A rehabilitation laboratory works with people whose left knee is too weak for long walks and stairs. It needs a powered knee exoskeleton: a brace strapped to the left leg, with a drive that helps the knee to bend and straighten. It carries no body weight to the ground.

A helper must be able to take the powered part off without tools while the brace stays on, and must not be able to refit it the wrong way up. Without power the knee must swing freely. Whatever the controller does, the knee must not be driven past straight. Sweat, drizzle and dust are normal.

Power comes from the laboratory's waist pack through one 4.5 mm lead, which also carries CAN and an enable core. The pack gives 48 V (54.6 V when full), fused at 6.3 A.

The maker is a small precision machine shop. It cannot lay up carbon laminate, and twenty legs a year will not pay for moulds.

| Need | Target or limit |
|---|---|
| Peak torque at the knee | 24 N m |
| Stairs, for 3 minutes | 8 N m |
| Walking, without time limit | 3.5 N m r.m.s. |
| Knee speed | at least 400 °/s |
| Knee travel | straight to at least 100° |
| Leg breadth at the knee | 90 mm |
| Leg breadth 270 mm above / below the knee | 150 / 75 mm |
| Reach above and below the knee's axis | 330 mm each |
| Outward from the leg's middle | 175 mm |
| Inward from the leg's middle, at the knee | 75 mm |
| Mass without the pack | 1.7 kg |
| Surfaces that can be touched for long | 48 °C |
| Parts and work | 7,000 dollars a leg |

**Design reasoning**

**What the leg has to feel**

1. **Torque only.** Straps hold a turning moment well but slide under a pull along the leg. With the far bands 268 mm from the knee, 24 N m presses each with 24 / 0.268 = 90 N, which padding can spread. So the drive should pass on pure torque and leave guiding to the brace.

**A brace that stays on and a drive that comes off**

2. **Two layers.** A drive built into the knee hinge would be slimmer and need no links, but removing it would open the hinge on the wearer. A motor at the waist would relieve the leg, but its cables would rub whenever the unpowered knee swings. I choose a complete double-upright brace with a separate linkage outside it: block, link, round drive ("puck"), link, block.

3. **Locked ends, folding middle.** If the blocks could turn on their mounts, a straight leg would put three axes in line, a dead centre that passes no torque. Two dogs on each mount therefore lock the block. Four pivots with fore-and-aft axes let the linkage fold sideways by 20° and suit the leg's taper. Locked ends also require the brace hinges to lie on the drive's axis.

4. **One way up.** The dogs are 7 mm wide and 6 high at the thigh, 6 wide and 7 high at the shin. A 7 mm dog cannot enter the shin block's 6.03 mm slot. The blocks end square, because a round end would thin the wall beyond the thigh block's slot until it saw an estimated 416 MPa, and 455 / 1.5 = 303 is allowed. The dogs press with 24,000 / 14 = 1,714 N at each end, so the square end's 6.5 mm wall sees 1,714 x 3.4 / 38 = 153 MPa. The floor of the shin block's slot sees the most: 1,714 x 8.3 / 77.4 + 1,714 / 52.8 = 216 MPa. An 8 mm ball lock pin keeps each block on, and a hook-and-loop collar joins the puck to two tethers that limit its outward float.

**Nine to one**

5. **The ratio.** A catalogue frameless motor, 70 x 14 mm, gives 2.8 N m at peak and 1,600 rpm unloaded at 48 V.
   - Direct drive needs 24 / 2.8 = 8.6 such motors. At 313 g each that is 2.7 kg.
   - A 50:1 reducer gives 1,600 x 6 / 50 = 192 °/s, under half the speed asked for.
   - Torque needs at least 24 / (2.8 x 0.96) = 8.9. One planetary stage with sun 14, planets 49 and ring 112 gives 9, and spur teeth at this ratio can be driven backwards.

6. **The gears.** At module 0.4 each of three planets takes 2,800 / 2.8 / 3 = 333 N from the sun and as much from the ring, so its pin carries 667 N. The pins are held at both ends, with needle bearings on them. Sun and planets are case-hardened.

7. **The puck.** It is 84 mm across and 48 thick, in two halves, each milled in one piece with its arm, so no joint lies between housing and arm. The ring gear also closes the motor's half and seats the output bearing, a sealed four-point type, 50.8 x 63.5 mm. Its lip seals run on its own ground ring.

**Stops that do not trust the controller**

8. **At the brace.** Two hardened 5 mm pins in each hinge run in arc slots and stop the knee at 0° and 120°. If one hinge takes all 24 N m, each pin sees 24,000 / (2 x 13) = 923 N. The pins are not opposite each other, which leaves the wider web toward the thigh, where the moment passes.

9. **In the puck.** A 4 mm pin stops the drive at −6° and 126°, so it protects the lead off the brace and, up to the rated torque, leaves the stopping to the brace. It takes 24,000 / 38.5 = 623 N.

**Carrying the torque to the leg**

10. **Links.** A 10 x 10 mm rod in 7075 sees 24,000 / 167 = 144 MPa. The two 116 mm rods together bend by 24,000 x 232 / (71,000 x 833) = 0.094 rad, or 5.4°. Thicker rods would be stiffer, but mass is already over its target.

11. **Pivots.** The torque tilts each link on its 14 mm axle. Acetal washers 24 mm across take this at 24,000 / 1,047 = 23 MPa, and a picked shim leaves 0.02 mm of end play. Even if all of it went through the axle, the root would see 24,000 / 266 = 90 MPa.

12. **Brace.** Without carbon, 4 mm 7075 plates carry the load inside printed nylon sheaths. If the outer shin plate took all 24 N m, its section at the calf strap's thread would see 24,000 / 102 = 235 MPa. Bands behind the leg are clamped under the mounts, so no printed nylon lies in the path. Each inner plate meets its band in a lap with two dowels 22 mm apart. An estimated 14 N m there puts 640 N on a dowel.

**Power, sensing and leads**

13. **Board.** One round board under the puck's cover holds the bridges, CAN, sensors and a braking chopper for when the pack refuses charge. The supply plug is 16 mm wide and the motor socket's mouth 12.8, so the supply cannot be plugged into the motor's socket.

14. **Angle.** A sensor reads the rotor. A 45:36 gear pair gains a quarter turn on each rotor turn, so a second sensor counts four turns: 4 x 360 / 9 = 160° of knee, more than the 132° between the drive's stops.

15. **Lead.** It runs behind the upper link, with slack at two pivots, and enters the motor's half. It never crosses the driven joint.

**How twenty a year are made**

- Links, blocks, motor cup and output ring: milled 7075. Mounts: turned and milled 7075, because the dogs' roots may reach 270 MPa (an estimate to be tested), above the 240 MPa that 6061 is sure to bear.
- Brace plates and bands: laser-cut 7075, bent or rolled, then drilled. Milling them from solid would turn most of the metal to chips. Each inner plate and its band are reamed together and stay a numbered pair.
- Sheaths: PA12, powder printed. The hollows of the outer ones open into the plates' pockets, so powder can leave.
- Sun and planets: hobbed, hardened and ground. Ring gear: turned and broached.
- Pivot caps and puck cover: turned 6061, the cover also milled.
- Carrier, its cap and the rotor hub: turned 7075, then milled or drilled.
- Hinge covers and washers: acetal sheet, laser-cut.
- Straps and pads: cut webbing and foam.
- Bought: motor, bearings, bushes, lock pins, dowels, connectors.

**Order of assembly and service**

1. Bond plates into sheaths. Build each side bar flat, where a driver reaches both ends of the hinge.
2. Join the bars with mounts and bands, then add straps and pads.
3. Bond the stator into the cup, lower in the rotor and screw down its bearing retainer through the hub's holes.
4. Add ring gear, output ring, output bearing and the greased planet carrier.
5. Fit the board, plug in the leads and close the cover.
6. Add links, blocks, shims and caps. Pin the shin block to its mount, then the thigh block, and close the collar.

For service, three bungs and the cover come off to reach the board and its plugs.

**Held against the brief**

- Peak torque: missed in about the last 4° before each end of travel when the drive pushes toward that end, where an estimated wind-up of 10° brings the drive to its own stop first. Elsewhere motor and gearing give 2.8 x 9 x 0.96 = 24.2 N m, but the 0.96 is an estimate and leaves out the seals' drag, so 24 isn't shown: it has to be measured, and the ratio raised if it falls short; the blocks' slots, at an estimated 216 MPa against a yield of 455, are to be tested. A longer slot would put the whole peak on the stop that guards a straight knee, so will the laboratory take 24 x 6 / 10 = 14.4 N m at straight? Toward the bent end, 126 − 10 = 116° already exceeds the 100° asked.
- Stairs: the motor's rated torque gives 9.1 N m; about five minutes from cold is an estimate, to be tested. After a long walk the housing starts warm, and the time left then has to be worked out.
- Walking: about 4 N m r.m.s. estimated, to be tested.
- Speed: 1,067 °/s unloaded; under load to be tested.
- Travel: met, 0 to 120°.
- Leg breadths: met, with 90 mm between the knee pads, 152.5 between the thigh liners and 77.5 between the shin liners.
- Reach: met, 296 mm each way.
- Outward: 158.5 mm with the knee straight; the float on a bent knee is to be tested.
- Inward at the knee: met, 65 mm.
- Mass: missed. The pieces add up to an estimated 1.95 kg, because both sides of the brace need metal. Will the laboratory take about 2 kg, plus what the switch, the stiffer inner plates and the puck's rest named below add?
- Surface temperature: to be tested; a thermistor turns the drive down to hold 48 °C.
- Removal without tools, one way up: met.
- Safety of the helper: missed. Off the brace, the arms of a runaway drive could crush fingers, so a switch in the thigh block has to open the enable core when the block leaves its mount. Its place, its seal and the enable core's way out of the supply plug and back have to be worked out. By rule, this block comes off first and goes on last.
- Free swing and sealing: to be tested. Against sweat, the bright 7075 mounts still need a finish.
- Never past straight: hard stops are there; the hinge web, at an estimated 345 MPa with all the torque on one hinge, is over the 303 allowed and is to be tested. The puck's stop at −6° lets only about 14.4 N m of steady push reach the web, for 345 x 14.4 / 24 = 207 MPa. A runaway that flings the shin straight strikes harder: that blow, and whether the leg passes straight as the plates bend, are to be tested too. If the blow takes the web past 303 MPa, the web must be widened.
- Pack: the voltage is met, as parts on the 48 V rail are rated for 100 V; the current drawn at speed is to be tested against the fuse. The windings' loss at peak must be added up first, and the current limited if the total passes 6.3 A.
- Cost: not costed; quotes must be set against the 7,000 dollars. The catalogue motor, flat-cut plates and absence of moulds serve it.

Weak spots that stay open:
- The whole drive winds up by an estimated 10° at peak, unseen by its sensors, so the controller must allow for it from the current.
- The inner hinge may move 14 mm out of line at peak, so the inner plates must become stiffer.
- Nothing stops the puck from swinging some 25 mm toward a bent leg; it needs a rest on the brace.
- The puck's own stop has no buffer against a runaway off the brace. Unless a sum shows that pin and slot survive, one must be added.
- Pivots and dogs lose an estimated 0.75° at each reversal, which the controller must take up gently.
- The current sensing is about 6% off on all phases and has to be calibrated.

**Next**

The model below doesn't have the switch yet. This holds up its release, and so do the open points above and the laboratory's answers on torque and mass.

design.py (build123d, millimetres) builds the pieces and their assembly, and ends with product, the parts list, where each made piece names the folder of its shop programs. Its other words: bodies: what moves as one, the first standing still; joins: how the copies of a body hold; joints: a tree, each at 0 in the pose drawn; flexible: thin and springy; loops: pins that close a linkage; couples: gears, screws, belts and cables; cables: drawn only; order: each copy with the way it comes from, and how far; show: about six seconds of the product at work; stands: false if it is held, hung or bolted down; mounted: what a wall, door or bench holds; planet: wheels on a carrier; slings: cloth or cord fast to two bodies; in_place: wound, tied or threaded where it sits; yearly: how many are made in a year; spec: the ratings, loads, sizes and flows of such a product; drives: what moves each axis; tolerances: datums, sizes and fits that matter, by piece. Part 1 of 3:

FILE: design.py
"""Powered knee exoskeleton for the left leg: a strapped brace and, beside it, a detachable drive linkage.

x points outward, y to the rear, z up. Heights are measured from the drive's axis.
"""
import functools
import math
from itertools import pairwise

from build123d import *


# ---------------------------------------------------------------- skeleton
LINK_X = 127  # middle plane of the linkage, from the middle of the leg
ARM = 70  # drive axis to the pivots beside it
LINK = 168  # pivot to pivot
LUG = 30  # pivot to mount
MOUNT_Z = ARM + LINK + LUG
HINGE_Y, HINGE_Z = 0, 0  # each brace hinge is one pin on the drive's axis, so that the linkage passes pure torque at every angle
HEAD_R = 28  # round ends of the outer uprights
KNEE_Z = MOUNT_Z + HEAD_R
KNEE_RANGE, PIVOT_RANGE = 120, 20

# ---------------------------------------------------------------- screws
# All that go into metal are set with medium thread locker.
PITCH = {2: 0.4, 2.5: 0.45, 3: 0.5, 4: 0.7, 5: 0.8}
CORE = {2: 1.6, 2.5: 2.05, 3: 2.5, 4: 3.3, 5: 4.2}
CLEAR = {2: 2.2, 2.5: 2.7, 3: 3.4, 4: 4.5, 5: 5.5}
SUNK = 2.24  # countersunk head, in diameters
LEAD_IN, PIN_PRESS, DOWEL_PRESS, DOWEL_SLIP = 0.3, 0.03, 0.02, 0.03
DRILL_POINT = 140

# ---------------------------------------------------------------- bought bushes and needle bearings
WRAPPED_BUSH_BORE = 14  # shaft diameter
WRAPPED_BUSH_OD = 16  # housing bore
WRAPPED_BUSH_L = 10  # length
WRAPPED_BUSH_WALL = 1.0  # wall thickness
WRAPPED_BUSH_CH = 0.6  # length of the 20 degree lead-in outside
FLANGED_BUSH_COMPOSITE_BORE = 8  # shaft diameter
FLANGED_BUSH_COMPOSITE_OD = 10  # housing bore
FLANGED_BUSH_COMPOSITE_L = 5.5  # length in all, flange included
FLANGED_BUSH_COMPOSITE_FLANGE = 15  # flange diameter
FLANGED_BUSH_COMPOSITE_WALL = 1.0  # wall and flange thickness
FLANGED_BUSH_COMPOSITE_CH = 0.6  # length of the 20 degree lead-in outside
NEEDLE_BEARING_BORE = 4  # shaft diameter, inside the needles
NEEDLE_BEARING_OD = 8  # outside diameter, once pressed in
NEEDLE_BEARING_L = 8  # width
NEEDLE_BEARING_NEEDLE = 1.5  # needle diameter
NEEDLE_BEARING_N = 8  # needles
NEEDLE_BEARING_WALL = 0.5  # cup wall

# ---------------------------------------------------------------- pivots and links
ROD = 10
PADDLE_W, PADDLE_L, PADDLE_R = 28, 26, 3
EYE_R, HEEL_ANGLE, STEP = 14.2, 18, 14.5  # the heel meets the step beside the lug at the end of the pivot's range
BLEND = 4.5
NECK_T, LUG_T, ROOT_R = 20, 10, 1
# The knee's torque tilts each link on its axle. Shims take up the end play, so that the thrust washers bear this moment and the bush only guides
THRUST_D, THRUST_T, PLAY, AXLE_SHIM = 24, 1, 0.01, 0.2
CAP_D, CAP_H, CAP_RIM, CAP_TOP = 32, 7, 1.2, 15
CAP_SEAT, CAP_PILOT, AXLE_THREAD = 0.6, 1.9, 12.5
LUG_Y = NECK_T / 2 - LUG_T
LINK_Y = LUG_Y - THRUST_T - PLAY - ROD / 2
CAP_Y = LINK_Y - ROD / 2 - PLAY - THRUST_T + CAP_SEAT
AXLE_D, AXLE_END = WRAPPED_BUSH_BORE - 0.05, CAP_Y - CAP_PILOT + AXLE_SHIM  # f7 in the bush once it is hard anodised; the other fits are masked
ARM_W, ARM_TIP, ARM_NECK = 26, 13, 21
ARM_SCREW_R, ARM_SCREW_DEPTH = 49.5, 9.5
BLOCK_LUG_D, BLOCK_W = 24, 16
# Dogs on each mount's boss carry the torque; the lock pin only keeps the block on them. Each end has its own width and height, so that the linkage fits one way up
THIGH_DOGS, SHIN_DOGS, DOG_PLAY, DOG_ROOM = (7, 6), (6, 7), 0.03, 0.2
DOG_ROOT_R, DOG_TIP_R = 1.5, 2  # the slot's floor is rounded like the dogs' tips
SLOT_LEAD_IN = DOG_ROOT_R + 0.1  # clears the dogs' roots
CLIP_SCREW_Z, CLIP_SCREW_DEPTH = 21.3, 7

# ---------------------------------------------------------------- mounts
BUSH_OD, BUSH_FLANGE, BUSH_WALL = FLANGED_BUSH_COMPOSITE_OD, FLANGED_BUSH_COMPOSITE_FLANGE, FLANGED_BUSH_COMPOSITE_WALL
PIN_D = FLANGED_BUSH_COMPOSITE_BORE - 0.02  # f7 in the bushes
FLANGE_X, FLANGE_D, FLANGE_T, FLANGE_PCD, FLANGE_SCREWS = 105, 46, 4.8, 34, 6
DRUM_WALL, DRUM_FLOOR, DRUM_MOUTH = 1.5, 4, 26
BOSS_D, BOSS_END, BOSS_BORE = 20, LINK_X - BLOCK_W / 2, 8
THIGH_DRUM, SHIN_DRUM, ACCESS_D = 21, 56, 7.5  # the screws go in through the flange's holes and clamp the drum's floor
MOUNT_DOWEL_D, MOUNT_DOWELS, SPINE_HOLE = 4, [30, 210], 22
MOUNT_DOWEL_ZONE = 0.04  # true position of the dowels' holes in mount and spine
WINDOW_D, WINDOW_X, WINDOW_ANGLE, WINDOWS = 13, 82, 20, 4
LOCK_X = LINK_X + BLOCK_W / 2
LOCK_GRIP, LOCK_TIP, LOCK_BALL, LOCK_OVER = 35, 8, 3, 9.5
LOCK_STEM_D, LOCK_HEAD_D, LOCK_HANDLE, LOCK_BUTTON_D = 12, 21, 19, 9

# ---------------------------------------------------------------- puck
# Its pieces share one frame: z is the axis, from the leg side outward; angles run from the shin (0) to the rear (90).
# It is two round halves, each in one piece with its arm: the output on the leg side, the motor outside.
PUCK_D, PUCK_T, PUCK_X, PUCK_EDGE = 84, 48, 110.5, 2
OUTPUT_END, FLANGE_Z, CUP_START, CUP_END = 12.1, 12.6, 14.4, 41.2
NECK_Z, NECK_ROOT, NECK_ROOM = LINK_X - PUCK_X, 38, PUCK_D + 1.2  # each neck passes the other half closely
CUP_BLEND, OUTPUT_BLEND, FLARE_R, FLARE_X = 3.1, 6, 4, 47
BOLT_R, BOLT_DEPTH, BOLT_HEAD_D, BOLT_SEAT, COVER_THREAD = 38.5, 7, 4.8, 32.8, 4.3
LAND = 195  # middle of the solid wall under the upper arm
FLANGE_BOLTS = [LAND + a for a in (-157.5, -67.5, -22.5, 0, 67.5, 157.5)]
COVER_BOLTS = [LAND + a for a in (-112.5, 22.5, 112.5)]
DOWEL_D, DOWEL_L, DOWEL_ANGLE = 3, 8, LAND + 11
# The drive's own stop is a hardened pin in the cup, which runs in a slot of the output ring. It lies a little beyond the brace's stops, and keeps the lower arm off the supply lead.
END_PIN_D, END_PIN_L, END_PIN_Z, END_PIN_ANGLE, END_PIN_ROOM, END_SLOT_W, OVERTRAVEL = 4, 16, 7.4, LAND - 11, 4.2, 4.8, 6
PEG_D, PEG_L, COVER_PEGS = 2.5, 6, [LAND - 67.5, LAND + 67.5]  # the small dowels
RELIEF_R, RELIEF_W, RELIEF_SPAN, RELIEFS = 36, 8.6, 20, [LAND + 45 * k for k in range(1, 8)]
LEAD_ANGLE, ENTRY_ANGLE = 60, 150  # these two reliefs go through the cup's floor, and pass the leads with their plugs on
SLEEVE_ANGLE, SLEEVE_W, SLEEVE_NECK = 154, 6.5, 2.1
CUP_FLOOR, DISH_D, DISH_Z, WELL_D, WELL_Z, SHELF_Z, SHELF_DS = 39.9, 51, 35.8, 48.6, 37.1, 39, (19, 9.6)  # the well in the floor holds the sensor's gears
COVER_FLOOR, COVER_BORE, COVER_LUG, COVER_BLEND = PUCK_T - 1.2, 80, 5.6, 2.6
BOARD_D, BOARD_T, BOARD_Z, BOARD_FLAT, BOARD_SCREW_R, BOARD_POST_D = 64, 1.2, 43.2, 27, 28.5, 5
BOARD_SCREWS = [45, 135, 225, 315]
BOARD_TURN = LEAD_ANGLE - 90  # the board's +y points to the motor's leads
POWER_SOCKET, SENSOR_SOCKET = (16, 7.6, 2), (4.2, 4.5, 1.6)  # Molex Pico-Lock 2.0 and Pico-EZmate 1.2
SOCKET_FRONT, SENSOR_SOCKET_X, PLUG_OUT, POLE_PITCH = BOARD_FLAT - 0.6, 12.7, 1.5, 2
INLET_SOCKET, INLET_SOCKET_X = (20, 7.6, 2), POLE_PITCH  # Molex Pico-Lock 2.0 with eight poles: the supply's plug is too wide for the motor's socket
HEAT_PAD, BRIDGE_Y = (30, 7, 1.4), 13  # the pad lies on the row of transistors
BRAKE_PAD, BRAKE_Y = (20, 5, 1.4), -26.9  # this one lies between the braking resistors and the cup's floor
# The bulk capacitors hang under the board, through the cup's floor and into the rotor's hollow.
CAN, CAN_BASE, CAN_R, CAN_ANGLES, CAN_TURNS, CAN_ROOM, CAN_FLOOR = (8, 10.2), (8.3, 1.5), 15, [128, 172, 308], [270, 0, 90], 9.4, 31.7

STATOR_D, STATOR_BORE, STACK, STACK_Z, WINDING, SLOTS = 70, 51, 14, 20.2, 5, 18
ROTOR_BORE, AIR_GAP, POLES, MAGNET_OVER = 40, 0.6, 20, 1
STATOR_SEAT, SHOULDER_D = STATOR_D + 0.05, 68
MOTOR_AMPS, SUPPLY_VOLTS, FUSE_AMPS = 3.85, 48, 6.3
MOTOR_RATED, MOTOR_PEAK, MOTOR_RPM, EFFICIENCY = 1.05, 2.8, 1600, 0.96  # N m, N m, without load at 48 V, of the gearing
HUB_Z, HUB_END, HUB_WEB, HUB_WALL, HUB_FLANGE_D, HUB_HOLE_D, HUB_HOLES = 16.8, 30.5, 4, 1.2, 43, 6.5, 6
BALL_BORE, BALL_OD, BALL_W, BALL_RING = 8, 16, 5, 10.6  # bearing 688
BOSS_Z, ROTOR_BOSS_D, SPACER_L, WAVE_H, WAVE_PRELOAD, SHAFT_HOLE = 23.8, 26, 3, 0.9, 0.3, 12
FAR_BEARING_Z = BOSS_Z + BALL_W + SPACER_L
JOURNAL_END = FAR_BEARING_Z + BALL_W
RETAINER_T, RETAINER_BORE, RETAINER_R, RETAINER_SCREWS = 1, 13, 10.5, [98, 218, 338]
COLLAR_D, JOURNAL_D, HUB_SEAT_D, SUN_NECK_D, PINION_SEAT_D = 10.4, 8.005, 8.08, 4.7, 5.08  # the seats of hub and pinion are knurled

# Teeth, needles and the planets' thrust washers are greased as they go in: 1 cm3 of synthetic gear grease, NLGI 2
MODULE, SUN, PLANET, SHIFT, BACKLASH = 0.4, 14, 49, 0.3, 0.04
RING = SUN + 2 * PLANET
RATIO = 1 + RING / SUN
ORBIT, PLANETS = MODULE * (SUN + PLANET) / 2, [0, 120, 240]
SUN_TIP, PLANET_TIP, RING_TIP = MODULE * (SUN + 2 + 2 * SHIFT), MODULE * (PLANET + 2 - 2 * SHIFT), 43.9
CARRIER_D, CARRIER_BOSS_D, CARRIER_RIM_Z, CARRIER_FACE, POST_END = 75, 42, 1.5, 3, 12.1
PLANET_W, PLANET_BORE, PLANET_PIN_D, PLANET_PIN_L = 8, 7.99, 4, 16  # the bore is N6, for a drawn cup HK0408
SHIM_D, SHIM_T = 12, 0.5  # hardened thrust washers, on which the planets' ground faces run
PLANET_Z = CARRIER_FACE + SHIM_T + 0.05
SUN_END = PLANET_Z + PLANET_W
POST_D, POST_R, POST_DEPTH, POSTS = 8, 17, 6, [a + 60 for a in PLANETS]
CARRIER_CAP_D, CARRIER_CAP_T, CARRIER_BORE = 42, 3, 8
MAIN_BORE, MAIN_OD, MAIN_W, MAIN_BALL, MAIN_BALLS, MAIN_Z = 50.8, 63.5, 6.35, 3.18, 33, 4.8  # stainless four-point bearing
# Its two lip seals are the drive's running seal: they rub on its own ground inner ring, whatever the stack's end play. Both rings are bonded, which shuts the way round them.
MAIN_LANDS = [(MAIN_BORE + MAIN_OD) / 2 + side * 0.6 * MAIN_BALL for side in (-1, 1)]
MAIN_SEAL_T, MAIN_SEAL_IN, MAIN_SHAFT, MAIN_SEAT = 0.5, 0.3, MAIN_BORE - 0.02, MAIN_OD + 0.02
INNER_LIP, OUTER_LIP, PILOT_PLAY = 53.6, 60.6, 0.1  # the carrier's pilot leads it onto its two dowels
RING_Z, SNAP_GROOVE_D, SNAP_GROOVE_W, SNAP_T, RING_RELIEF_D, RING_WEB, SPIGOT_L = 3.4, 49.6, 0.7, 0.65, 46.5, 1.2, 1.5
RIM_SCREW_R, RIM_SCREW_DEPTH, RIM_SCREWS, RIM_PEGS, NOTCH_D = 34, 5.2, [22.5 + 45 * k for k in range(8)], [-45, 45], 7
GREASE_GROOVE, GREASE_GROOVE_H = (66, 69.2), 1  # packed with grease, it keeps spray and grit out of the slit before the seal
SLOT_FLOOR, POCKETS, POCKET_SPAN = 4.2, [227, 285], 46  # the stop's slot and two like pockets are blind toward the leg
BUNG_HEAD, BUNG_D, BUNG_L = (6.4, 1), BOLT_HEAD_D + 0.2, 2.4  # bungs shut the three holes through which the cover's screws are reached

# The rotor's magnet gives its angle within a turn; a wheel that gains a quarter turn on it counts four turns, which is 160 degrees of the knee.
PINION, WHEEL, WHEEL_ANGLE, SENSOR_GEAR_Z, SENSOR_GEAR_END = 45, 36, LEAD_ANGLE + 180, 39.5, 41.3
WHEEL_R = MODULE * (PINION + WHEEL) / 2
ROTOR_MAGNET, WHEEL_MAGNET = (6, 2), (4, 1)  # each on the axis of its sensor, 1 mm under it: 60 to 100 mT
PINION_BORE, PINION_HUB_D, WHEEL_HUB_D, MAGNET_PLAY = 5, 8, 4, 0.1
SMALL_BORE, SMALL_OD, SMALL_W, SMALL_RING, SMALL_LIP, SMALL_Z = 3, 7, 3, 4.3, 5.8, 36.3  # bearing 683

# ---------------------------------------------------------------- brace
PLATE_T, PLATE_W, PLATE_BEND, PLATE_BLEND, HINGE_R, BOND = 4, 15, 20, 8, 19, 0.35
THIGH_PLATE_X = 53
SHIN_PLATE_X = THIGH_PLATE_X + PLATE_T + BUSH_WALL
THIGH_HEAD_X, SHIN_HEAD_X = FLANGE_X - THIGH_DRUM - PLATE_T / 2, FLANGE_X - SHIN_DRUM - PLATE_T / 2
THIGH_LAP_X, SHIN_LAP_X, CALF_Y, CALF_Z = 90.5, 50.5, 8, -112  # where the inner plates meet the bands and the calf straps
INNER_WS = (12, 17)  # the inner plates widen with their bending moment
# Middle lines of the plates, from the hinge to the far end: (x, z) from the front, (y, z, width) from the side
THIGH_SPINE = ([(THIGH_PLATE_X, HINGE_Z - HINGE_R - 1), (THIGH_PLATE_X, 30), (THIGH_HEAD_X, 235), (THIGH_HEAD_X, KNEE_Z)], [(HINGE_Y, HINGE_Z, PLATE_W), (-15, 55, PLATE_W), (0, MOUNT_Z, PLATE_W)])
SHIN_SPINE = ([(SHIN_PLATE_X, HINGE_Z + HINGE_R + 1), (SHIN_PLATE_X, -135), (SHIN_HEAD_X, -215), (SHIN_HEAD_X, -KNEE_Z)], [(HINGE_Y, HINGE_Z, PLATE_W), (-10, -50, PLATE_W), (0, -MOUNT_Z, PLATE_W)])
THIGH_PLATE = ([(-THIGH_PLATE_X, HINGE_Z - HINGE_R - 1), (-THIGH_PLATE_X, 26), (-THIGH_LAP_X, 230), (-THIGH_LAP_X, KNEE_Z)], [(HINGE_Y, HINGE_Z, INNER_WS[0]), (0, MOUNT_Z, INNER_WS[1])])
SHIN_PLATE = ([(-SHIN_PLATE_X, HINGE_Z + HINGE_R + 1), (-SHIN_PLATE_X, -147), (-SHIN_LAP_X, -215), (-SHIN_LAP_X, -KNEE_Z)],
              [(HINGE_Y, HINGE_Z, INNER_WS[0]), (CALF_Y, CALF_Z, INNER_WS[1]), (0, -MOUNT_Z, INNER_WS[1])])
# Each inner plate lies flat on its band's tail. Four screws clamp this lap, and two dowels between them carry its moment
LAP_H, LAP_REAR, LAP_PITCH, LAP_HOLE = 34, 16, (14, 22), 12
STOP_D, STOP_R, STOP_ANGLES, STOP_L, STOP_ROOM = 5, 13, [25, 225], 8, 0.15  # two pins in each hinge; their slots leave the wider web toward the thigh, where the moment passes
HINGE_COVER, COVER_MIDDLE = (44, 54, 2), (6, -3)  # its middle lies below and before the pin
COVER_SCREW_R, COVER_SCREWS = 14, [90, 255, 295]
HINGE_HEAD_D, HINGE_HEAD_H = 17, 2.8
HINGE_PILOT_D, HINGE_THREAD, HINGE_KEY, HINGE_SOCKET = 6.5, 6.5, 3, 2.5  # a hex key holds the pin while its screw is tightened
HINGE_SHANK = BUSH_WALL + PLATE_T + HINGE_COVER[2] + 0.25

# Sections of the uprights: z, x0, x1, y0, y1
THIGH_OUTER = [(20, 51, 57, -16, -6), (23, 50.5, 59, -25, 2), (31, 50.5, 59.5, -31, 2), (50, 52.5, 63, -33, 0), (100, 60, 70.5, -28, 4), (150, 67, 77.5, -24, 8), (200, 74, 85, -21, 12),
               (225, 77.5, 90, -21, 15), (245, 80, 98, -24, 23), (MOUNT_Z, 80, 103, -HEAD_R, HEAD_R), (282, 80, 103, -24, 24), (291, 81, 102, -16, 16), (KNEE_Z, 87, 96, -4, 4)]
SHIN_OUTER = [(-33.5, 57, 63, -17, -3), (-36, 55.5, 64, -24, 3), (-44, 55, 64.5, -26, 5), (-112, 55, 65, -24, 9), (-145, 53, 63.5, -22, 10), (-180, 48, 58.5, -21, 11), (-215, 44, 54, -22, 11),
              (-232, 44.5, 55, -23, 14), (-243, 45, 57, -24.5, 24), (-253, 45, 59, -26, 29), (-MOUNT_Z, 45, 60, -HEAD_R, 30), (-282, 45, 60, -24, 24), (-291, 46, 59, -16, 16), (-KNEE_Z, 49, 56, -4, 4)]
THIGH_INNER = [(24, -56.5, -52, -5, 5), (27, -57.5, -50.5, -8.5, 8.5), (37, -59, -52, -9, 9), (130, -76, -69, -10, 10), (222, -93, -86, -11, 11), (233, -94.5, -87.5, -11, 11), (236, -94, -89.5, -7, 7)]
SHIN_INNER = [(-33.5, -63, -57, -4, 6), (-36.5, -64, -55.5, -10, 12), (-46, -64, -55, -10.5, 13.5), (-90, -62, -55, -4, 17), (CALF_Z, -62, -55, -1.5, 17.5), (-145, -62, -55, -4.5, 17.5), (-181, -58.5, -51, -6.5, 15.5),
              (-216, -54.5, -47.5, -8.5, 13.5), (-233, -54.5, -47.5, -9.5, 13), (-236, -54, -49.5, -5, 9)]
# The outer uprights are hollow over their spines, between ribs: z from and to
SHELL, THIGH_HOLLOWS, SHIN_HOLLOWS = 1.2, [(34, 56), (59, 78), (114, 143), (146, 175), (178, 207), (210, 240)], [(-70, -46), (-97, -73), (-155, -128), (-185, -158), (-214, -188), (-237, -217)]
FULLNESS = 3.2
LOBE_HOLE_D, LOBE_HOLE_R, LOBE_HOLES = 3, 26.5, [135, 168]  # two small holes in the lobe above and behind the shin's drum
# The bands behind the leg are clamped under the mounts. Middle line: x of the root, y of the back, x of the tail; heights: of the root, behind the leg; z
BAND_T = 4
THIGH_BAND = (THIGH_HEAD_X - (PLATE_T + BAND_T) / 2, 82, (PLATE_T + BAND_T) / 2 - THIGH_LAP_X), (39, 24), MOUNT_Z
SHIN_BAND = (SHIN_HEAD_X - (PLATE_T + BAND_T) / 2, 54, (PLATE_T + BAND_T) / 2 - SHIN_LAP_X), (36, 34), -MOUNT_Z
ROOT_END, ROOT_TAPER, TAIL_END, ROOT_HOLE = 19, 8, -13, 20  # y along the straight ends, and a lightening hole
ANCHOR_Y, ANCHOR_W = -29.5, 4  # a bar and a slot at the front of the root, round which the strap is sewn
TIP_ROOM, LINER_W, LINER_START, LINER_END = 5, 30, -22, -9

# ---------------------------------------------------------------- straps
# The webbing has hook and loop faces, 70 mm of overlap or more; it is drawn as a plain band
WEB, LAYER, FOAM = 1.5, 1.6, 4
STRAP_W, THIGH_STRAP_W, THIGH_PAD_W, ANKLE_PAD_W = 25, 30, 46, 30
THIGH_GIRTH, ANKLE_GIRTH, CALF_FRONT, CALF_REAR = (-5, -21.5, 81.2), (-1.5, -5, 45.7), (3, -5, 55.7), (4, 20, 57)  # centres and radii
BAR_Y, CALF_WING = -19, 15.5  # bars in the inner plates, like the anchors, round which the straps are pulled back
THIGH_BAR, ANKLE_BAR, CALF_BARS = (-THIGH_LAP_X, BAR_Y), (-SHIN_LAP_X, BAR_Y), [(-SHIN_PLATE_X, CALF_Y + side * CALF_WING) for side in (-1, 1)]
FLAP_ENDS, CALF_TAIL, PAD_STARTS, PAD_END = (85, 68, 68), 68, (14, 32), 166  # angles from the outer side, round thigh, ankle and calf
NOTCH, NOTCH_STEP = (3, 5), 18
KNEE_PAD_T, KNEE_PAD_HOLE = 6, 12
WIRE, LOOP_L, LOOP_W = 3, 31, 12
TAB_W, TAB_REACH, TAB_TAIL, TAB_POINT = 24, 19, 11, 7
TAB_BAR = WEB + WIRE / 2 + 0.05  # height of the loop's bar over the tab's seat
TAB_STACK, EYE_L, EYE_BEND = WEB + LAYER, 9.5, 4
CALF_SEAT, CALF_SCREW_Y, FRONT_LOOP_TURN, REAR_LOOP_TURN = 65, -4, 50, 15
TAB_SLEEVE_D, TAB_HOLE, TAB_HEAD_D, CALF_SLEEVE_L, TETHER_SLEEVE_L, INSERT = 7, 7.2, 11, 11, 6, (5, 6)  # the tabs hang on steel sleeves that their screws clamp
TETHER_SEAT, TETHER_TILT, TETHER_TURNS = (71.5, -14, 96), 26, (110, 90)
TETHER_W, TETHER_BEND, TETHER_REACH, TETHER_TAIL, COLLAR_W, COLLAR_Z, COLLAR_BEND = 20, 38, 70, 24, 10, 43.6, 2.3
THREAD, HEM, BOX_STITCH, EDGE_STITCH, FLAP_STITCH = 0.6, 10, (9, 18), 2.5, 4  # seams: the yarn, from the strap's middle, from the loop, from a tether's edge, from a flap's end

# ---------------------------------------------------------------- supply lead
CABLE_D, CLIP_ZS, CLIP_X, CLIP_BASE = 4.5, [130, 178], LINK_X - 1, (8, 12, 1)
PLUG_D, PLUG_L, PLUG_Z = 10, 27, 252
P_CLIP_W, P_CLIP_T, P_CLIP_HOLE, P_CLIP_HX, P_CLIP_END = 10, 1.2, 4.4, 13, 18

UP, DOWN = (Align.CENTER, Align.CENTER, Align.MIN), (Align.CENTER, Align.CENTER, Align.MAX)


# ================================================================ sketches and features
def polar(r, angle, *z):
    return (r * math.cos(math.radians(angle)), r * math.sin(math.radians(angle)), *z)


def shaped(points):
    """A polygon; a third number rounds that corner, or chamfers it if negative."""
    with BuildSketch() as sketch:
        Polygon(*(p[:2] for p in points), align=None)
        for u, v, size in (p for p in points if len(p) > 2):
            corner = sketch.vertices().sort_by_distance((u, v, 0))[0]
            fillet(corner, size) if size > 0 else chamfer(corner, -size)
    return sketch.sketch


def turned(points):
    """Half section of a turned piece, from (diameter, z) corners."""
    return Plane.XZ * shaped([(p[0] / 2, *p[1:]) for p in points])


def drilled(d, depth):
    """Half section of a blind hole that goes down from z = 0, with the drill's point."""
    return turned([(0, 0), (d, 0), (d, -depth), (0, -depth - d / 2 / math.tan(math.radians(DRILL_POINT / 2)))])


def drill_depth(d, depth):
    return depth + 3 * PITCH[d]


def blind(d, depth):
    with BuildPart(mode=Mode.PRIVATE) as hole:
        revolve(drilled(d, depth), Axis.Z)
    return hole.part


def tapped(d, depth):
    """A blind thread that goes down from z = 0."""
    with BuildPart(mode=Mode.PRIVATE) as hole:
        revolve(drilled(CORE[d], drill_depth(d, depth)), Axis.Z)
        Cylinder(d / 2, depth, align=DOWN)
    return hole.part


def seat(d, depth, both=False):
    """A bore that goes down from z = 0, with a lead-in at its mouth or at both ends."""
    far = [(d, LEAD_IN - depth), (d + 2 * LEAD_IN, -depth)] if both else [(d, -depth)]
    with BuildPart(mode=Mode.PRIVATE) as hole:
        revolve(turned([(0, 0), (d + 2 * LEAD_IN, 0), (d, -LEAD_IN), *far, (0, -depth)]), Axis.Z)
    return hole.part


def from_below(z, spots):
    return [Pos(x, y, z) * Rot(180, 0, 0) for x, y in spots]


def arc_slot(r, middle, span, width):
    with BuildSketch() as slot:
        SlotArc(Edge.make_three_point_arc(*(polar(r, middle + k * span / 2, 0) for k in (-1, 0, 1))), width)
    return slot.sketch


def flanks(teeth, shift, backlash, root, tip, steps=2):
    """For each tooth of a 20 degree involute gear, the points up one flank and down the other; a tooth lies on +x."""
    pressure = math.radians(20)
    base, involute = MODULE * teeth * math.cos(pressure), lambda a: math.tan(a) - a
    half = (math.pi / 2 + 2 * shift * math.tan(pressure) - backlash / MODULE) / teeth + involute(pressure)
    low = max(root, base)
    rise = [(d / 2, math.degrees(half - involute(math.acos(base / d)))) for d in (low + (tip - low) * k / steps for k in range(steps + 1))]
    rise = [(root / 2, rise[0][1])] * (root < base) + rise
    return [([polar(r, 360 * k / teeth - a) for r, a in rise], [polar(r, 360 * k / teeth + a) for r, a in rise[::-1]]) for k in range(teeth)]


def gear(teeth, shift):
    sides = flanks(teeth, shift, BACKLASH, MODULE * (teeth - 2.5 + 2 * shift), MODULE * (teeth + 2 + 2 * shift))
    edges = []
    for (up, down), (following, _) in zip(sides, sides[1:] + sides[:1]):
        edges += [Edge.make_three_point_arc(*up[-3:]), Edge.make_line(up[-1], down[0]), Edge.make_three_point_arc(*down[:3]), Edge.make_line(down[-1], following[0])]
        if len(up) > 3:
            edges += [Edge.make_line(*up[:2]), Edge.make_line(*down[-2:])]
    return Face(Wire(edges))


def ring_teeth():
    """Corners of the ring gear's opening; a tooth space lies on +x."""
    return [p for up, down in flanks(RING, -SHIFT, -BACKLASH, RING_TIP, MODULE * (RING + 2.5 - 2 * SHIFT), 1) for p in up + down]


def course(stations):
    """Straight runs (start, end, heading) of a band laid round circles (u, v, r); r > 0 turns left, r = 0 is an end."""
    runs = []
    for (u0, v0, r0), (u1, v1, r1) in pairwise(stations):
        heading = math.degrees(math.atan2(v1 - v0, u1 - u0) - math.asin((r1 - r0) / math.hypot(u1 - u0, v1 - v0)))
        left = Vector(polar(1, heading + 90))
        runs.append((Vector(u0, v0) - left * r0, Vector(u1, v1) - left * r1, heading))
    return runs


def turns(stations):
    """The angle through which the band turns at each circle."""
    return [(b[2] - a[2]) % math.copysign(360, s[2]) for s, (a, b) in zip(stations[1:], pairwise(course(stations)))]


def strip(stations, left, right):
    """The band's edge, between two distances from its middle line."""
    runs, edges, ends = course(stations), [], []
    for off in (left, -right):
        lines = [[p + Vector(polar(off, heading + 90)) for p in (start, end)] for start, end, heading in runs]
        edges += [Edge.make_line(*line) for line in lines]
        for (u, v, r), turn, run, (before, after) in zip(stations[1:], turns(stations), runs, pairwise(lines)):
            edges.append(Edge.make_three_point_arc(before[1], Vector(u, v) + Vector(polar(off - r, run[2] + turn / 2 + 90)), after[0]))
        ends.append((lines[0][0], lines[-1][1]))
    return Face(Wire(edges + [Edge.make_line(a, b) for a, b in zip(*ends)]))


def folded(points, radius):
    """Stations of a band that follows a broken line, with this radius at each corner."""
    stations = [(*points[0], 0)]
    for a, b, c in zip(points, points[1:], points[2:]):
        before, after = (math.degrees(math.atan2(q[1] - p[1], q[0] - p[0])) for p, q in ((a, b), (b, c)))
        turn = (after - before + 180) % 360 - 180
        r = math.copysign(radius, turn)
        du, dv = polar(r / math.cos(math.radians(turn / 2)), before + turn / 2 + 90)
        stations.append((b[0] + du, b[1] + dv, r))
    return stations + [(*points[-1], 0)]


def beside(centre, r, angle, run):
    """An end of a band that lies on a circle as far as this angle and runs on along the tangent."""
    (u, v), (du, dv) = polar(r, angle), polar(run, angle + 90)
    return (centre[0] + u + du, centre[1] + v + dv, 0)


def upright(rows, count=44):
    """A smooth bar through sections (z, x0, x1, y0, y1), lofted at even steps on curves that never overshoot them."""
    steps = [math.hypot(b[0] - a[0], max(abs(v - u) for u, v in zip(a[1:], b[1:]))) for a, b in pairwise(rows)]
    rates = [[(v - u) / h for u, v in zip(a, b)] for (a, b), h in zip(pairwise(rows), steps)]
    slopes = [rates[0], *([2 * p * q / (p + q) if p * q > 0 else 0 for p, q in zip(a, b)] for a, b in pairwise(rates)), rates[-1]]
    ring = [[math.copysign(abs(c) ** (2 / FULLNESS), c) for c in polar(1, 11.25 + 22.5 * k)] for k in range(16)]
    wires = []
    for i in range(count):
        s, k = i * sum(steps) / (count - 1), 0
        while k < len(steps) - 1 and s > steps[k]:
            s, k = s - steps[k], k + 1
        t, h = s / steps[k], steps[k]
        z, x0, x1, y0, y1 = ((1 + 2 * t) * (1 - t) ** 2 * a + t * (1 - t) ** 2 * h * p + t * t * (3 - 2 * t) * b + t * t * (t - 1) * h * q for a, b, p, q in zip(rows[k], rows[k + 1], slopes[k], slopes[k + 1]))
        side = -math.copysign(1, x0)
        points = [((x0 + x1 + side * u * (x1 - x0)) / 2, (y0 + y1 + v * (y1 - y0)) / 2, z) for u, v in ring]
        wires.append(Wire([Edge.make_spline(points, periodic=True, parameters=list(range(17)))]))
    return Solid.make_loft(wires)


def across(x, y=0, z=0):
    """A plane square to the knee's axis: its z points outward, its x down, its y to the rear."""
    return Plane((x, y, z), x_dir=(0, 0, -1), z_dir=(1, 0, 0))


# ================================================================ links and pivots
def make_link():
    """Lies along x, the pivots' axes along z."""
    heel = EYE_R / math.cos(math.radians(HEEL_ANGLE / 2))
    nose, knuckle = polar(heel, HEEL_ANGLE / 2)
    corner = nose - (PADDLE_W / 2 - knuckle) * math.tan(math.radians(HEEL_ANGLE))
    quarter = [(-PADDLE_L, ROD / 2, BLEND), (-PADDLE_L, PADDLE_W / 2, PADDLE_R), (corner, PADDLE_W / 2, PADDLE_R), (nose, knuckle, EYE_R - 1)]
    half = [(LINK / 2 + u, v, r) for u, v, r in quarter] + [(LINK / 2 + u, -v, r) for u, v, r in quarter[::-1]]
    with BuildPart() as link:
        extrude(shaped(half + [(-u, -v, r) for u, v, r in half]), ROD / 2, both=True)
        with Locations((0, 0, ROD / 2)), GridLocations(LINK, 0, 2, 1):
            add(seat(WRAPPED_BUSH_OD, ROD, both=True), mode=Mode.SUBTRACT)
    return link.part


def lug_step():
    """What is cut from the front of a lug whose pivot is the y axis and whose neck points to +z."""
    with BuildPart(mode=Mode.PRIVATE) as step:
        extrude(Plane.YZ * shaped([(LUG_Y, -ARM_W), (LUG_Y, STEP, ROOT_R), (-NECK_T, STEP), (-NECK_T, -ARM_W)]), ARM_W, both=True)
    return step.part


def with_axle(lug):
    """The lug with its step and the hard anodised axle that stands on it."""
    front = Pos(0, LUG_Y, 0) * Rot(90, 0, 0)
    with BuildPart(mode=Mode.PRIVATE) as axle:
        revolve(turned([(0, -1), (BOSS_D, -1), (BOSS_D, 0), (AXLE_D, 0, ROOT_R), (AXLE_D, LUG_Y - AXLE_END, -LEAD_IN), (0, LUG_Y - AXLE_END)]), Axis.Z)
    with BuildPart(mode=Mode.PRIVATE) as part:
        add(lug)
        add(lug_step(), mode=Mode.SUBTRACT)
        with Locations(front):
            add(axle.part)
        with Locations(front * Pos(0, 0, LUG_Y - AXLE_END)):
            add(tapped(5, AXLE_THREAD), mode=Mode.SUBTRACT)
    return part.part


def arm():
    """A lug on a neck that reaches into the puck's wall."""
    with BuildPart(mode=Mode.PRIVATE) as lug:
        with BuildSketch(Plane.XZ) as side:
            Circle(ARM_W / 2)
            Rectangle(ARM_W, ARM_W, align=(Align.CENTER, Align.MAX), mode=Mode.SUBTRACT)
            Rectangle(ARM_W, ARM_TIP, align=(Align.CENTER, Align.MAX))
            Rectangle(ARM_NECK, ARM - NECK_ROOT, align=(Align.CENTER, Align.MIN))
            fillet(side.vertices().group_by(Axis.Y)[-2], BLEND)
            fillet(side.vertices().group_by(Axis.Y)[0], PADDLE_R)
        extrude(amount=NECK_T / 2, both=True)
    return with_axle(lug.part)


def block(dogs):
    """Its neck points to +z."""
    with BuildPart(mode=Mode.PRIVATE) as lug:
        with BuildSketch(Plane.XZ) as side:
            Circle(BLOCK_LUG_D / 2)
            Rectangle(BLOCK_W, LUG, align=(Align.CENTER, Align.MIN))
            fillet(side.vertices().group_by(Axis.Y)[-2], BLEND)
        extrude(amount=NECK_T / 2, both=True)
        with Locations(across(0, 0, LUG)):
            Box(NECK_T, NECK_T, BLOCK_W)  # its square end keeps the wall beyond the slot thick
            Hole(BOSS_BORE / 2)
        fillet(lug.edges().filter_by(Axis.X).group_by(Axis.Z)[-1], PADDLE_R)
        half = (dogs[0] + DOG_PLAY) / 2
        slot = [(half + SLOT_LEAD_IN, 0), (half, SLOT_LEAD_IN), (half, dogs[1] + DOG_ROOM, DOG_TIP_R)]
        extrude(Plane.XZ * shaped([(depth - BLOCK_W / 2, side * u + LUG, *r) for side in (1, -1) for u, depth, *r in slot[::side]]), NECK_T, both=True, mode=Mode.SUBTRACT)
        with Locations(across(BLOCK_W / 2, 0, LUG)):
            add(seat(BOSS_BORE, 1), mode=Mode.SUBTRACT)
    return with_axle(lug.part)


def make_shin_block():
    with BuildPart() as shin:
        add(mirror(block(SHIN_DOGS), Plane.XY, mode=Mode.PRIVATE))
    return shin.part


def make_thigh_block():
    with BuildPart() as thigh:
        add(block(THIGH_DOGS))
        with Locations(Pos(0, NECK_T / 2, CLIP_SCREW_Z) * Rot(-90, 0, 0)):
            add(tapped(4, CLIP_SCREW_DEPTH), mode=Mode.SUBTRACT)
    return thigh.part


CAP = [(THRUST_D + 0.2, 0), (CAP_D, 0, -0.2), (CAP_D, CAP_RIM), (CAP_TOP, CAP_H), (SUNK * 5, CAP_H), (CLEAR[5], CAP_H - (SUNK * 5 - CLEAR[5]) / 2), (CLEAR[5], CAP_PILOT), (WRAPPED_BUSH_BORE + 0.05, CAP_PILOT),
       (WRAPPED_BUSH_BORE + 0.05, CAP_SEAT, -LEAD_IN), (THRUST_D + 0.2, CAP_SEAT)]


def make_pivot_cap():
    with BuildPart() as cap:
        revolve(turned(CAP), Axis.Z)
    return cap.part


def make_thrust_washer():
    with BuildPart() as washer:
        Cylinder(THRUST_D / 2, THRUST_T, align=UP)
        Hole(WRAPPED_BUSH_BORE / 2 + ROOT_R)
    return washer.part


# ================================================================ mounts
FLANGE_HOLES = [polar(FLANGE_PCD / 2, 360 * k / FLANGE_SCREWS) for k in range(FLANGE_SCREWS)]
MOUNT_DOWEL_SPOTS = [polar(FLANGE_PCD / 2, a) for a in MOUNT_DOWELS]
SPINE_SCREWS, BAND_SCREWS = FLANGE_HOLES[::3], FLANGE_HOLES[1:3] + FLANGE_HOLES[4:]  # the four at the sides go on into the band


def mount_section(face, dogs):
    """Stands on the spine at z = 0. The bore is H11 for an 8 mm ball lock pin."""
    top, room = face + BOSS_END + dogs[1] - FLANGE_X, FLANGE_D - 2 * DRUM_WALL
    return [(DRUM_MOUTH, 0, -0.2), (FLANGE_D, 0, -0.2), (FLANGE_D, face, 1.2), (BOSS_D, face, 1.5), (BOSS_D, top, -LEAD_IN), (BOSS_BORE, top, -LEAD_IN), (BOSS_BORE, face - FLANGE_T), (room, face - FLANGE_T),
            (room, DRUM_FLOOR), (DRUM_MOUTH, DRUM_FLOOR)]


def mount(face, dogs, windows):
    with BuildPart() as drum:
        revolve(turned(mount_section(face, dogs)), Axis.Z)
        waste = [(dogs[0] / 2, dogs[1], DOG_TIP_R), (dogs[0] / 2, 0, DOG_ROOT_R), (BOSS_D, 0), (BOSS_D, 2 * dogs[1])]
        extrude(Plane.XZ * shaped([(side * u, face + BOSS_END - FLANGE_X + height, *r) for side in (1, -1) for u, height, *r in waste[::side]]), BOSS_D, both=True, mode=Mode.SUBTRACT)
        for d, z in ((CLEAR[4], 0), (ACCESS_D, DRUM_FLOOR)):
            with Locations((0, 0, z)), PolarLocations(FLANGE_PCD / 2, FLANGE_SCREWS):
                Cylinder(d / 2, face, align=UP, mode=Mode.SUBTRACT)
        with Locations(*MOUNT_DOWEL_SPOTS):
            Cylinder((MOUNT_DOWEL_D + DOWEL_SLIP) / 2, DRUM_FLOOR, align=UP, mode=Mode.SUBTRACT)
        for k in range(windows):
            with Locations(Rot(0, 0, WINDOW_ANGLE + 360 * k / windows) * Pos(0, 0, face + WINDOW_X - FLANGE_X) * Rot(0, 90, 0)):
                Cylinder(WINDOW_D / 2, FLANGE_D, align=UP, mode=Mode.SUBTRACT)
    return drum.part


def make_thigh_mount():
    return mount(THIGH_DRUM, THIGH_DOGS, 0)


def make_shin_mount():
    return mount(SHIN_DRUM, SHIN_DOGS, WINDOWS)


# ================================================================ puck
FLANGE_SPOTS, COVER_SPOTS, DOWEL_SPOTS, END_PIN_SPOTS, COVER_PEG_SPOTS = ([polar(BOLT_R, a) for a in angles] for angles in (FLANGE_BOLTS, COVER_BOLTS, [DOWEL_ANGLE], [END_PIN_ANGLE], COVER_PEGS))
RIM_SPOTS, RIM_PEG_SPOTS = ([polar(RIM_SCREW_R, a) for a in angles] for angles in (RIM_SCREWS, RIM_PEGS))
RETAINER_SPOTS = [polar(RETAINER_R, a) for a in RETAINER_SCREWS]
HUB_SPOTS = [polar(RETAINER_R, RETAINER_SCREWS[0] + 360 * k / HUB_HOLES) for k in range(HUB_HOLES)]
CAN_SPOTS = [polar(CAN_R, a) for a in CAN_ANGLES]
BOARD_HOLES = [polar(BOARD_SCREW_R, a) for a in BOARD_SCREWS]
BOARD_SPOTS = [polar(BOARD_SCREW_R, BOARD_TURN + a) for a in BOARD_SCREWS]
PLANET_SPOTS = [polar(ORBIT, a) for a in PLANETS]
POST_SPOTS = [polar(POST_R, a) for a in POSTS]
WHEEL_SPOT = polar(WHEEL_R, WHEEL_ANGLE)
BEARING_FLOOR = JOURNAL_END + WAVE_H
DOWEL_Z, PEG_Z = FLANGE_Z + 0.2, CUP_END - PEG_L / 2
DOWEL_DEPTH, END_PIN_DEPTH, PEG_DEPTH = DOWEL_Z + DOWEL_L + 1 - CUP_START, END_PIN_Z + END_PIN_L + 1 - CUP_START, PEG_L / 2 + 1
UPPER_ARM, LOWER_ARM = Pos(-ARM, 0, NECK_Z) * Rot(0, 90, 0), Pos(ARM, 0, NECK_Z) * Rot(0, -90, 0)
SLEEVE = Rot(0, 0, SLEEVE_ANGLE) * Pos(PUCK_D / 2, 0, CUP_START + SLEEVE_W / 2) * Rot(0, 90, 0)


def with_neck(blend):
    """The puck's outline, blended into the root of a neck along +x."""
    with BuildSketch() as plan:
        Circle(PUCK_D / 2)
        Rectangle(FLARE_X, NECK_T, align=(Align.MIN, Align.CENTER))
        fillet(plan.vertices().group_by(Axis.X)[-2], blend)
    return plan.sketch


def shelf():
    """What stands in the well, round the rotor's shaft and the sensor wheel's bearing."""
    with BuildSketch() as plan:
        Circle(SHELF_DS[0] / 2)
        SlotCenterPoint(polar(WHEEL_R / 2, WHEEL_ANGLE), WHEEL_SPOT, SHELF_DS[1])
        fillet([v for v in plan.vertices() if abs(math.hypot(v.X, v.Y) - SHELF_DS[0] / 2) < 0.01 and math.dist((v.X, v.Y), WHEEL_SPOT) < SHELF_DS[1]], COVER_BLEND)
    return plan.sketch


MOTOR_ROOM = [(0, BOSS_Z), (0, CUP_START), (STATOR_SEAT + 2 * LEAD_IN, CUP_START), (STATOR_SEAT, CUP_START + LEAD_IN), (STATOR_SEAT, STACK_Z + STACK), (SHOULDER_D, STACK_Z + STACK), (SHOULDER_D, CUP_FLOOR),
              (DISH_D, CUP_FLOOR), (DISH_D, DISH_Z), (ROTOR_BOSS_D, DISH_Z), (ROTOR_BOSS_D, BOSS_Z)]

def make_motor_cup():
    """The motor's housing and the upper arm."""
    with BuildPart() as cup:
        with Locations(UPPER_ARM):
            add(arm())
        Cylinder(NECK_ROOM / 2, CUP_START, align=UP, mode=Mode.SUBTRACT)
        extrude(Pos(0, 0, CUP_START) * Rot(0, 0, 180) * with_neck(CUP_BLEND), NECK_Z + ARM_NECK / 2 - CUP_START, (0, 0, 1))
        with Locations((0, 0, CUP_START)):
            Cylinder(PUCK_D / 2, CUP_END - CUP_START, align=UP)
        revolve(turned(MOTOR_ROOM), Axis.Z, mode=Mode.SUBTRACT)
        with Locations((0, 0, WELL_Z)):
            Cylinder(WELL_D / 2, PUCK_T, align=UP, mode=Mode.SUBTRACT)
        extrude(Pos(0, 0, WELL_Z) * shelf(), SHELF_Z - WELL_Z, (0, 0, 1))
        with Locations(*from_below(BOSS_Z, [(0, 0)])):
            add(seat(BALL_OD, BEARING_FLOOR - BOSS_Z), mode=Mode.SUBTRACT)
        for angle in RELIEFS:
            end = CUP_END if angle % 360 in (LEAD_ANGLE, ENTRY_ANGLE) else CUP_FLOOR
            extrude(Plane.XY.offset(CUP_START) * arc_slot(RELIEF_R, angle, RELIEF_SPAN, RELIEF_W), end - CUP_START, (0, 0, 1), mode=Mode.SUBTRACT)
        with Locations(SLEEVE):
            Box(SLEEVE_W, SLEEVE_W, SLEEVE_W, mode=Mode.SUBTRACT)
        with Locations((0, 0, SHELF_Z)):
            add(seat(SHAFT_HOLE, BALL_W), mode=Mode.SUBTRACT)
        with Locations((*WHEEL_SPOT, SHELF_Z)):
            add(seat(SMALL_OD + DOWEL_SLIP, SHELF_Z - SMALL_Z), mode=Mode.SUBTRACT)
            Cylinder(SMALL_LIP / 2, SHELF_Z - DISH_Z, align=DOWN, mode=Mode.SUBTRACT)
        with Locations(*((x, y, BOARD_Z) for x, y in BOARD_SPOTS)):
            Cylinder(BOARD_POST_D / 2, BOARD_Z - CUP_END, align=DOWN)
            Cylinder(2 / 2, BOARD_Z - CUP_FLOOR, align=DOWN, mode=Mode.SUBTRACT)
        with Locations(*from_below(BOSS_Z, RETAINER_SPOTS), *from_below(CUP_START, FLANGE_SPOTS)):
            add(tapped(2.5, BOLT_DEPTH), mode=Mode.SUBTRACT)
        with Locations(*from_below(CUP_START, COVER_SPOTS)):
            CounterBoreHole(CLEAR[2.5] / 2, BOLT_HEAD_D / 2, BOLT_SEAT - CUP_START, CUP_END - CUP_START)
        with Locations(*from_below(CUP_START, DOWEL_SPOTS)):
            add(blind(DOWEL_D - DOWEL_PRESS, DOWEL_DEPTH), mode=Mode.SUBTRACT)
        with Locations(*from_below(CUP_START, END_PIN_SPOTS)):
            add(blind(END_PIN_D - PIN_PRESS, END_PIN_DEPTH), mode=Mode.SUBTRACT)
        with Locations(*((x, y, CAN_FLOOR) for x, y in CAN_SPOTS)):
            Cylinder(CAN_ROOM / 2, CUP_END - CAN_FLOOR, align=UP, mode=Mode.SUBTRACT)
        with Locations(*((x, y, CUP_END) for x, y in COVER_PEG_SPOTS)):
            add(blind(PEG_D - DOWEL_PRESS, PEG_DEPTH), mode=Mode.SUBTRACT)
    return cup.part


COVER = [(0, CUP_END), (PUCK_D, CUP_END, -0.2), (PUCK_D, PUCK_T, PUCK_EDGE), (0, PUCK_T)]


def make_puck_cover():
    """The lid over the board. It is screwed from the leg side, so that its face stays plain."""
    with BuildPart() as cover:
        revolve(turned(COVER), Axis.Z)
        with BuildSketch(Plane.XY.offset(CUP_END)) as room:
            Circle(COVER_BORE / 2)
            for angle in COVER_BOLTS + COVER_PEGS:
                with Locations(Rot(0, 0, angle) * Pos(BOLT_R, 0)):
                    Circle(COVER_LUG / 2, mode=Mode.SUBTRACT)
            fillet([v for v in room.vertices() if abs(math.hypot(v.X, v.Y) - COVER_BORE / 2) < 0.01 and abs(v.Y) > 0.01], COVER_BLEND)
        extrude(amount=COVER_FLOOR - CUP_END, mode=Mode.SUBTRACT)
        with Locations(*from_below(CUP_END, COVER_SPOTS)):
            add(tapped(2.5, COVER_THREAD), mode=Mode.SUBTRACT)
        with Locations(*from_below(CUP_END, COVER_PEG_SPOTS)):
            add(blind(PEG_D + DOWEL_SLIP, PEG_DEPTH), mode=Mode.SUBTRACT)
    return cover.part


def output_slots():
    """The stop pin's slot, whose ends it meets, and the pockets."""
    span = KNEE_RANGE + 2 * OVERTRAVEL - math.degrees((END_SLOT_W - END_PIN_D) / BOLT_R)
    return [arc_slot(BOLT_R, END_PIN_ANGLE - KNEE_RANGE / 2, span, END_SLOT_W), *(arc_slot(BOLT_R, angle, POCKET_SPAN, END_SLOT_W) for angle in POCKETS)]


def make_output_ring():
    """The output bearing's housing and the lower arm. The screw in the neck plugs the thread for the lever by which the drive's torque is calibrated."""
    with BuildPart() as ring:
        with Locations(LOWER_ARM):
            add(arm())
        with Locations((0, 0, OUTPUT_END)):
            Cylinder(NECK_ROOM / 2, PUCK_T, align=UP, mode=Mode.SUBTRACT)
        extrude(Pos(0, 0, CARRIER_FACE) * with_neck(OUTPUT_BLEND), OUTPUT_END - CARRIER_FACE, (0, 0, 1))
        with Locations(Pos(FLARE_X, 0, NECK_Z - ARM_NECK / 2 - FLARE_R) * Rot(90, 0, 0)):
            Cylinder(FLARE_R, 2 * NECK_T, mode=Mode.SUBTRACT)
        with Locations(*from_below(CARRIER_FACE, [(0, 0)])):
            Hole(OUTER_LIP / 2)
            add(seat(MAIN_SEAT, MAIN_Z + MAIN_W - CARRIER_FACE), mode=Mode.SUBTRACT)
        with Locations((0, 0, OUTPUT_END - GREASE_GROOVE_H)):
            add(make_ring(*GREASE_GROOVE, GREASE_GROOVE_H), mode=Mode.SUBTRACT)
        for slot in output_slots():
            extrude(Pos(0, 0, SLOT_FLOOR) * slot, OUTPUT_END - SLOT_FLOOR, (0, 0, 1), mode=Mode.SUBTRACT)
        with Locations(*COVER_SPOTS):
            Cylinder(BOLT_HEAD_D / 2, SLOT_FLOOR, align=UP, mode=Mode.SUBTRACT)
        with Locations(*from_below(CARRIER_FACE, RIM_SPOTS)):
            add(tapped(2, RIM_SCREW_DEPTH), mode=Mode.SUBTRACT)
        with Locations(*from_below(CARRIER_FACE, RIM_PEG_SPOTS)):
            add(blind(PEG_D - DOWEL_PRESS, PEG_L), mode=Mode.SUBTRACT)
        with Locations((ARM_SCREW_R, 0, NECK_Z + ARM_NECK / 2)):
            add(tapped(4, ARM_SCREW_DEPTH), mode=Mode.SUBTRACT)
            CounterSinkHole(4 / 2, SUNK * 4 / 2, 4, 90)
    return ring.part


RING_GEAR = [(RING_TIP - 0.3, RING_Z), (MAIN_SHAFT, RING_Z, -LEAD_IN), (MAIN_SHAFT, MAIN_Z - SNAP_GROOVE_W), (SNAP_GROOVE_D, MAIN_Z - SNAP_GROOVE_W), (SNAP_GROOVE_D, MAIN_Z), (MAIN_SHAFT, MAIN_Z),
             (MAIN_SHAFT, MAIN_Z + MAIN_W), (INNER_LIP, MAIN_Z + MAIN_W), (INNER_LIP, FLANGE_Z, 0.4), (PUCK_D, FLANGE_Z, -0.2), (PUCK_D, CUP_START, -0.2), (STATOR_D + 0.02, CUP_START),
             (STATOR_D + 0.02, CUP_START + SPIGOT_L, -LEAD_IN), (SHOULDER_D, CUP_START + SPIGOT_L), (SHOULDER_D, FLANGE_Z + RING_WEB, 0.4), (RING_RELIEF_D, FLANGE_Z + RING_WEB, -LEAD_IN), (RING_RELIEF_D, OUTPUT_END, 0.4),
             (RING_TIP - 0.3, OUTPUT_END)]


def make_ring_gear():
    """Its flange shuts the motor cup. This joint, the cover's and the carrier's are made up with flange sealant."""
    with BuildPart() as ring:
        revolve(turned(RING_GEAR), Axis.Z)
        with BuildSketch():
            Polygon(*ring_teeth(), align=None)
            for spots, d in ((COVER_SPOTS, BOLT_HEAD_D), (DOWEL_SPOTS, DOWEL_D + DOWEL_SLIP), (END_PIN_SPOTS, END_PIN_ROOM)):
                with Locations(*spots):
                    Circle(d / 2)
        extrude(amount=PUCK_T, mode=Mode.SUBTRACT)
        with Locations(*from_below(FLANGE_Z, FLANGE_SPOTS)):
            CounterSinkHole(CLEAR[2.5] / 2, SUNK * 2.5 / 2, CUP_START - FLANGE_Z, 90)
    return ring.part


CARRIER = [(0, 0), (CARRIER_BOSS_D, 0, -LEAD_IN), (CARRIER_BOSS_D, CARRIER_RIM_Z), (CARRIER_D, CARRIER_RIM_Z, -0.2), (CARRIER_D, CARRIER_FACE),
           (MAIN_OD - PILOT_PLAY, CARRIER_FACE), (MAIN_OD - PILOT_PLAY, MAIN_Z, -LEAD_IN), (OUTER_LIP, MAIN_Z), (OUTER_LIP, CARRIER_FACE), (0, CARRIER_FACE)]


def make_carrier():
    """It shuts the puck on the leg side; the notches in its rim pass the cover's screws while the knee is straight."""
    with BuildPart() as carrier:
        revolve(turned(CARRIER), Axis.Z)
        with Locations(*((x, y, POST_END) for x, y in POST_SPOTS)):
            Cylinder(POST_D / 2, POST_END - CARRIER_FACE, align=DOWN)
            add(tapped(3, POST_DEPTH), mode=Mode.SUBTRACT)
        for spots, d in ((PLANET_SPOTS, PLANET_PIN_D - PIN_PRESS), (RIM_PEG_SPOTS, PEG_D + DOWEL_SLIP), (COVER_SPOTS, NOTCH_D)):
            with Locations(*spots):
                Cylinder(d / 2, CARRIER_FACE, align=UP, mode=Mode.SUBTRACT)
        with Locations(*from_below(CARRIER_RIM_Z, RIM_SPOTS)):
            CounterSinkHole(CLEAR[2] / 2, SUNK * 2 / 2, CARRIER_FACE - CARRIER_RIM_Z, 90)
    return carrier.part


def make_carrier_cap():
    with BuildPart() as cap:
        with BuildSketch():
            Circle(CARRIER_CAP_D / 2)
            Circle(CARRIER_BORE / 2, mode=Mode.SUBTRACT)
            with Locations(*PLANET_SPOTS):
                Circle((PLANET_PIN_D + DOWEL_SLIP) / 2, mode=Mode.SUBTRACT)
        extrude(amount=CARRIER_CAP_T)
        with Locations(*((x, y, CARRIER_CAP_T) for x, y in POST_SPOTS)):
            CounterSinkHole(CLEAR[3] / 2, SUNK * 3 / 2, CARRIER_CAP_T, 90)
    return cap.part


def make_planet():
    with BuildPart() as planet:
        extrude(gear(PLANET, -SHIFT), PLANET_W, (0, 0, 1))
        with Locations((0, 0, PLANET_W)):
            add(seat(PLANET_BORE, PLANET_W, both=True), mode=Mode.SUBTRACT)
    return planet.part


SHAFT_END = SENSOR_GEAR_END - ROTOR_MAGNET[1]
SUN_SHAFT = [(0, PLANET_Z), (SUN_NECK_D, PLANET_Z), (SUN_NECK_D, HUB_Z, 0.5), (HUB_SEAT_D, HUB_Z, -LEAD_IN), (HUB_SEAT_D, HUB_Z + HUB_WEB), (COLLAR_D, HUB_Z + HUB_WEB), (COLLAR_D, BOSS_Z),
             (JOURNAL_D, BOSS_Z), (JOURNAL_D, JOURNAL_END, -LEAD_IN), (PINION_SEAT_D, JOURNAL_END), (PINION_SEAT_D, SHAFT_END, -LEAD_IN), (0, SHAFT_END)]


def make_sun_shaft():
    with BuildPart() as shaft:
        revolve(turned(SUN_SHAFT), Axis.Z)
        extrude(Pos(0, 0, PLANET_Z) * gear(SUN, SHIFT), PLANET_W, (0, 0, 1))
    return shaft.part


def make_sensor_pinion():
    """It centres the rotor's magnet on the end of the shaft."""
    with BuildPart() as pinion:
        extrude(Pos(0, 0, SENSOR_GEAR_Z) * gear(PINION, 0), SENSOR_GEAR_END - SENSOR_GEAR_Z, (0, 0, 1))
        with Locations((0, 0, JOURNAL_END)):
            Cylinder(PINION_HUB_D / 2, SENSOR_GEAR_Z - JOURNAL_END, align=UP)
        with Locations((0, 0, SENSOR_GEAR_END)):
            CounterBoreHole(PINION_BORE / 2, (ROTOR_MAGNET[0] + MAGNET_PLAY) / 2, ROTOR_MAGNET[1])
    return pinion.part


WHEEL_STUB = [(0, SMALL_Z), (SMALL_BORE - DOWEL_SLIP, SMALL_Z, -LEAD_IN), (SMALL_BORE - DOWEL_SLIP, SMALL_Z + SMALL_W), (WHEEL_HUB_D, SMALL_Z + SMALL_W), (WHEEL_HUB_D, SENSOR_GEAR_Z), (0, SENSOR_GEAR_Z)]
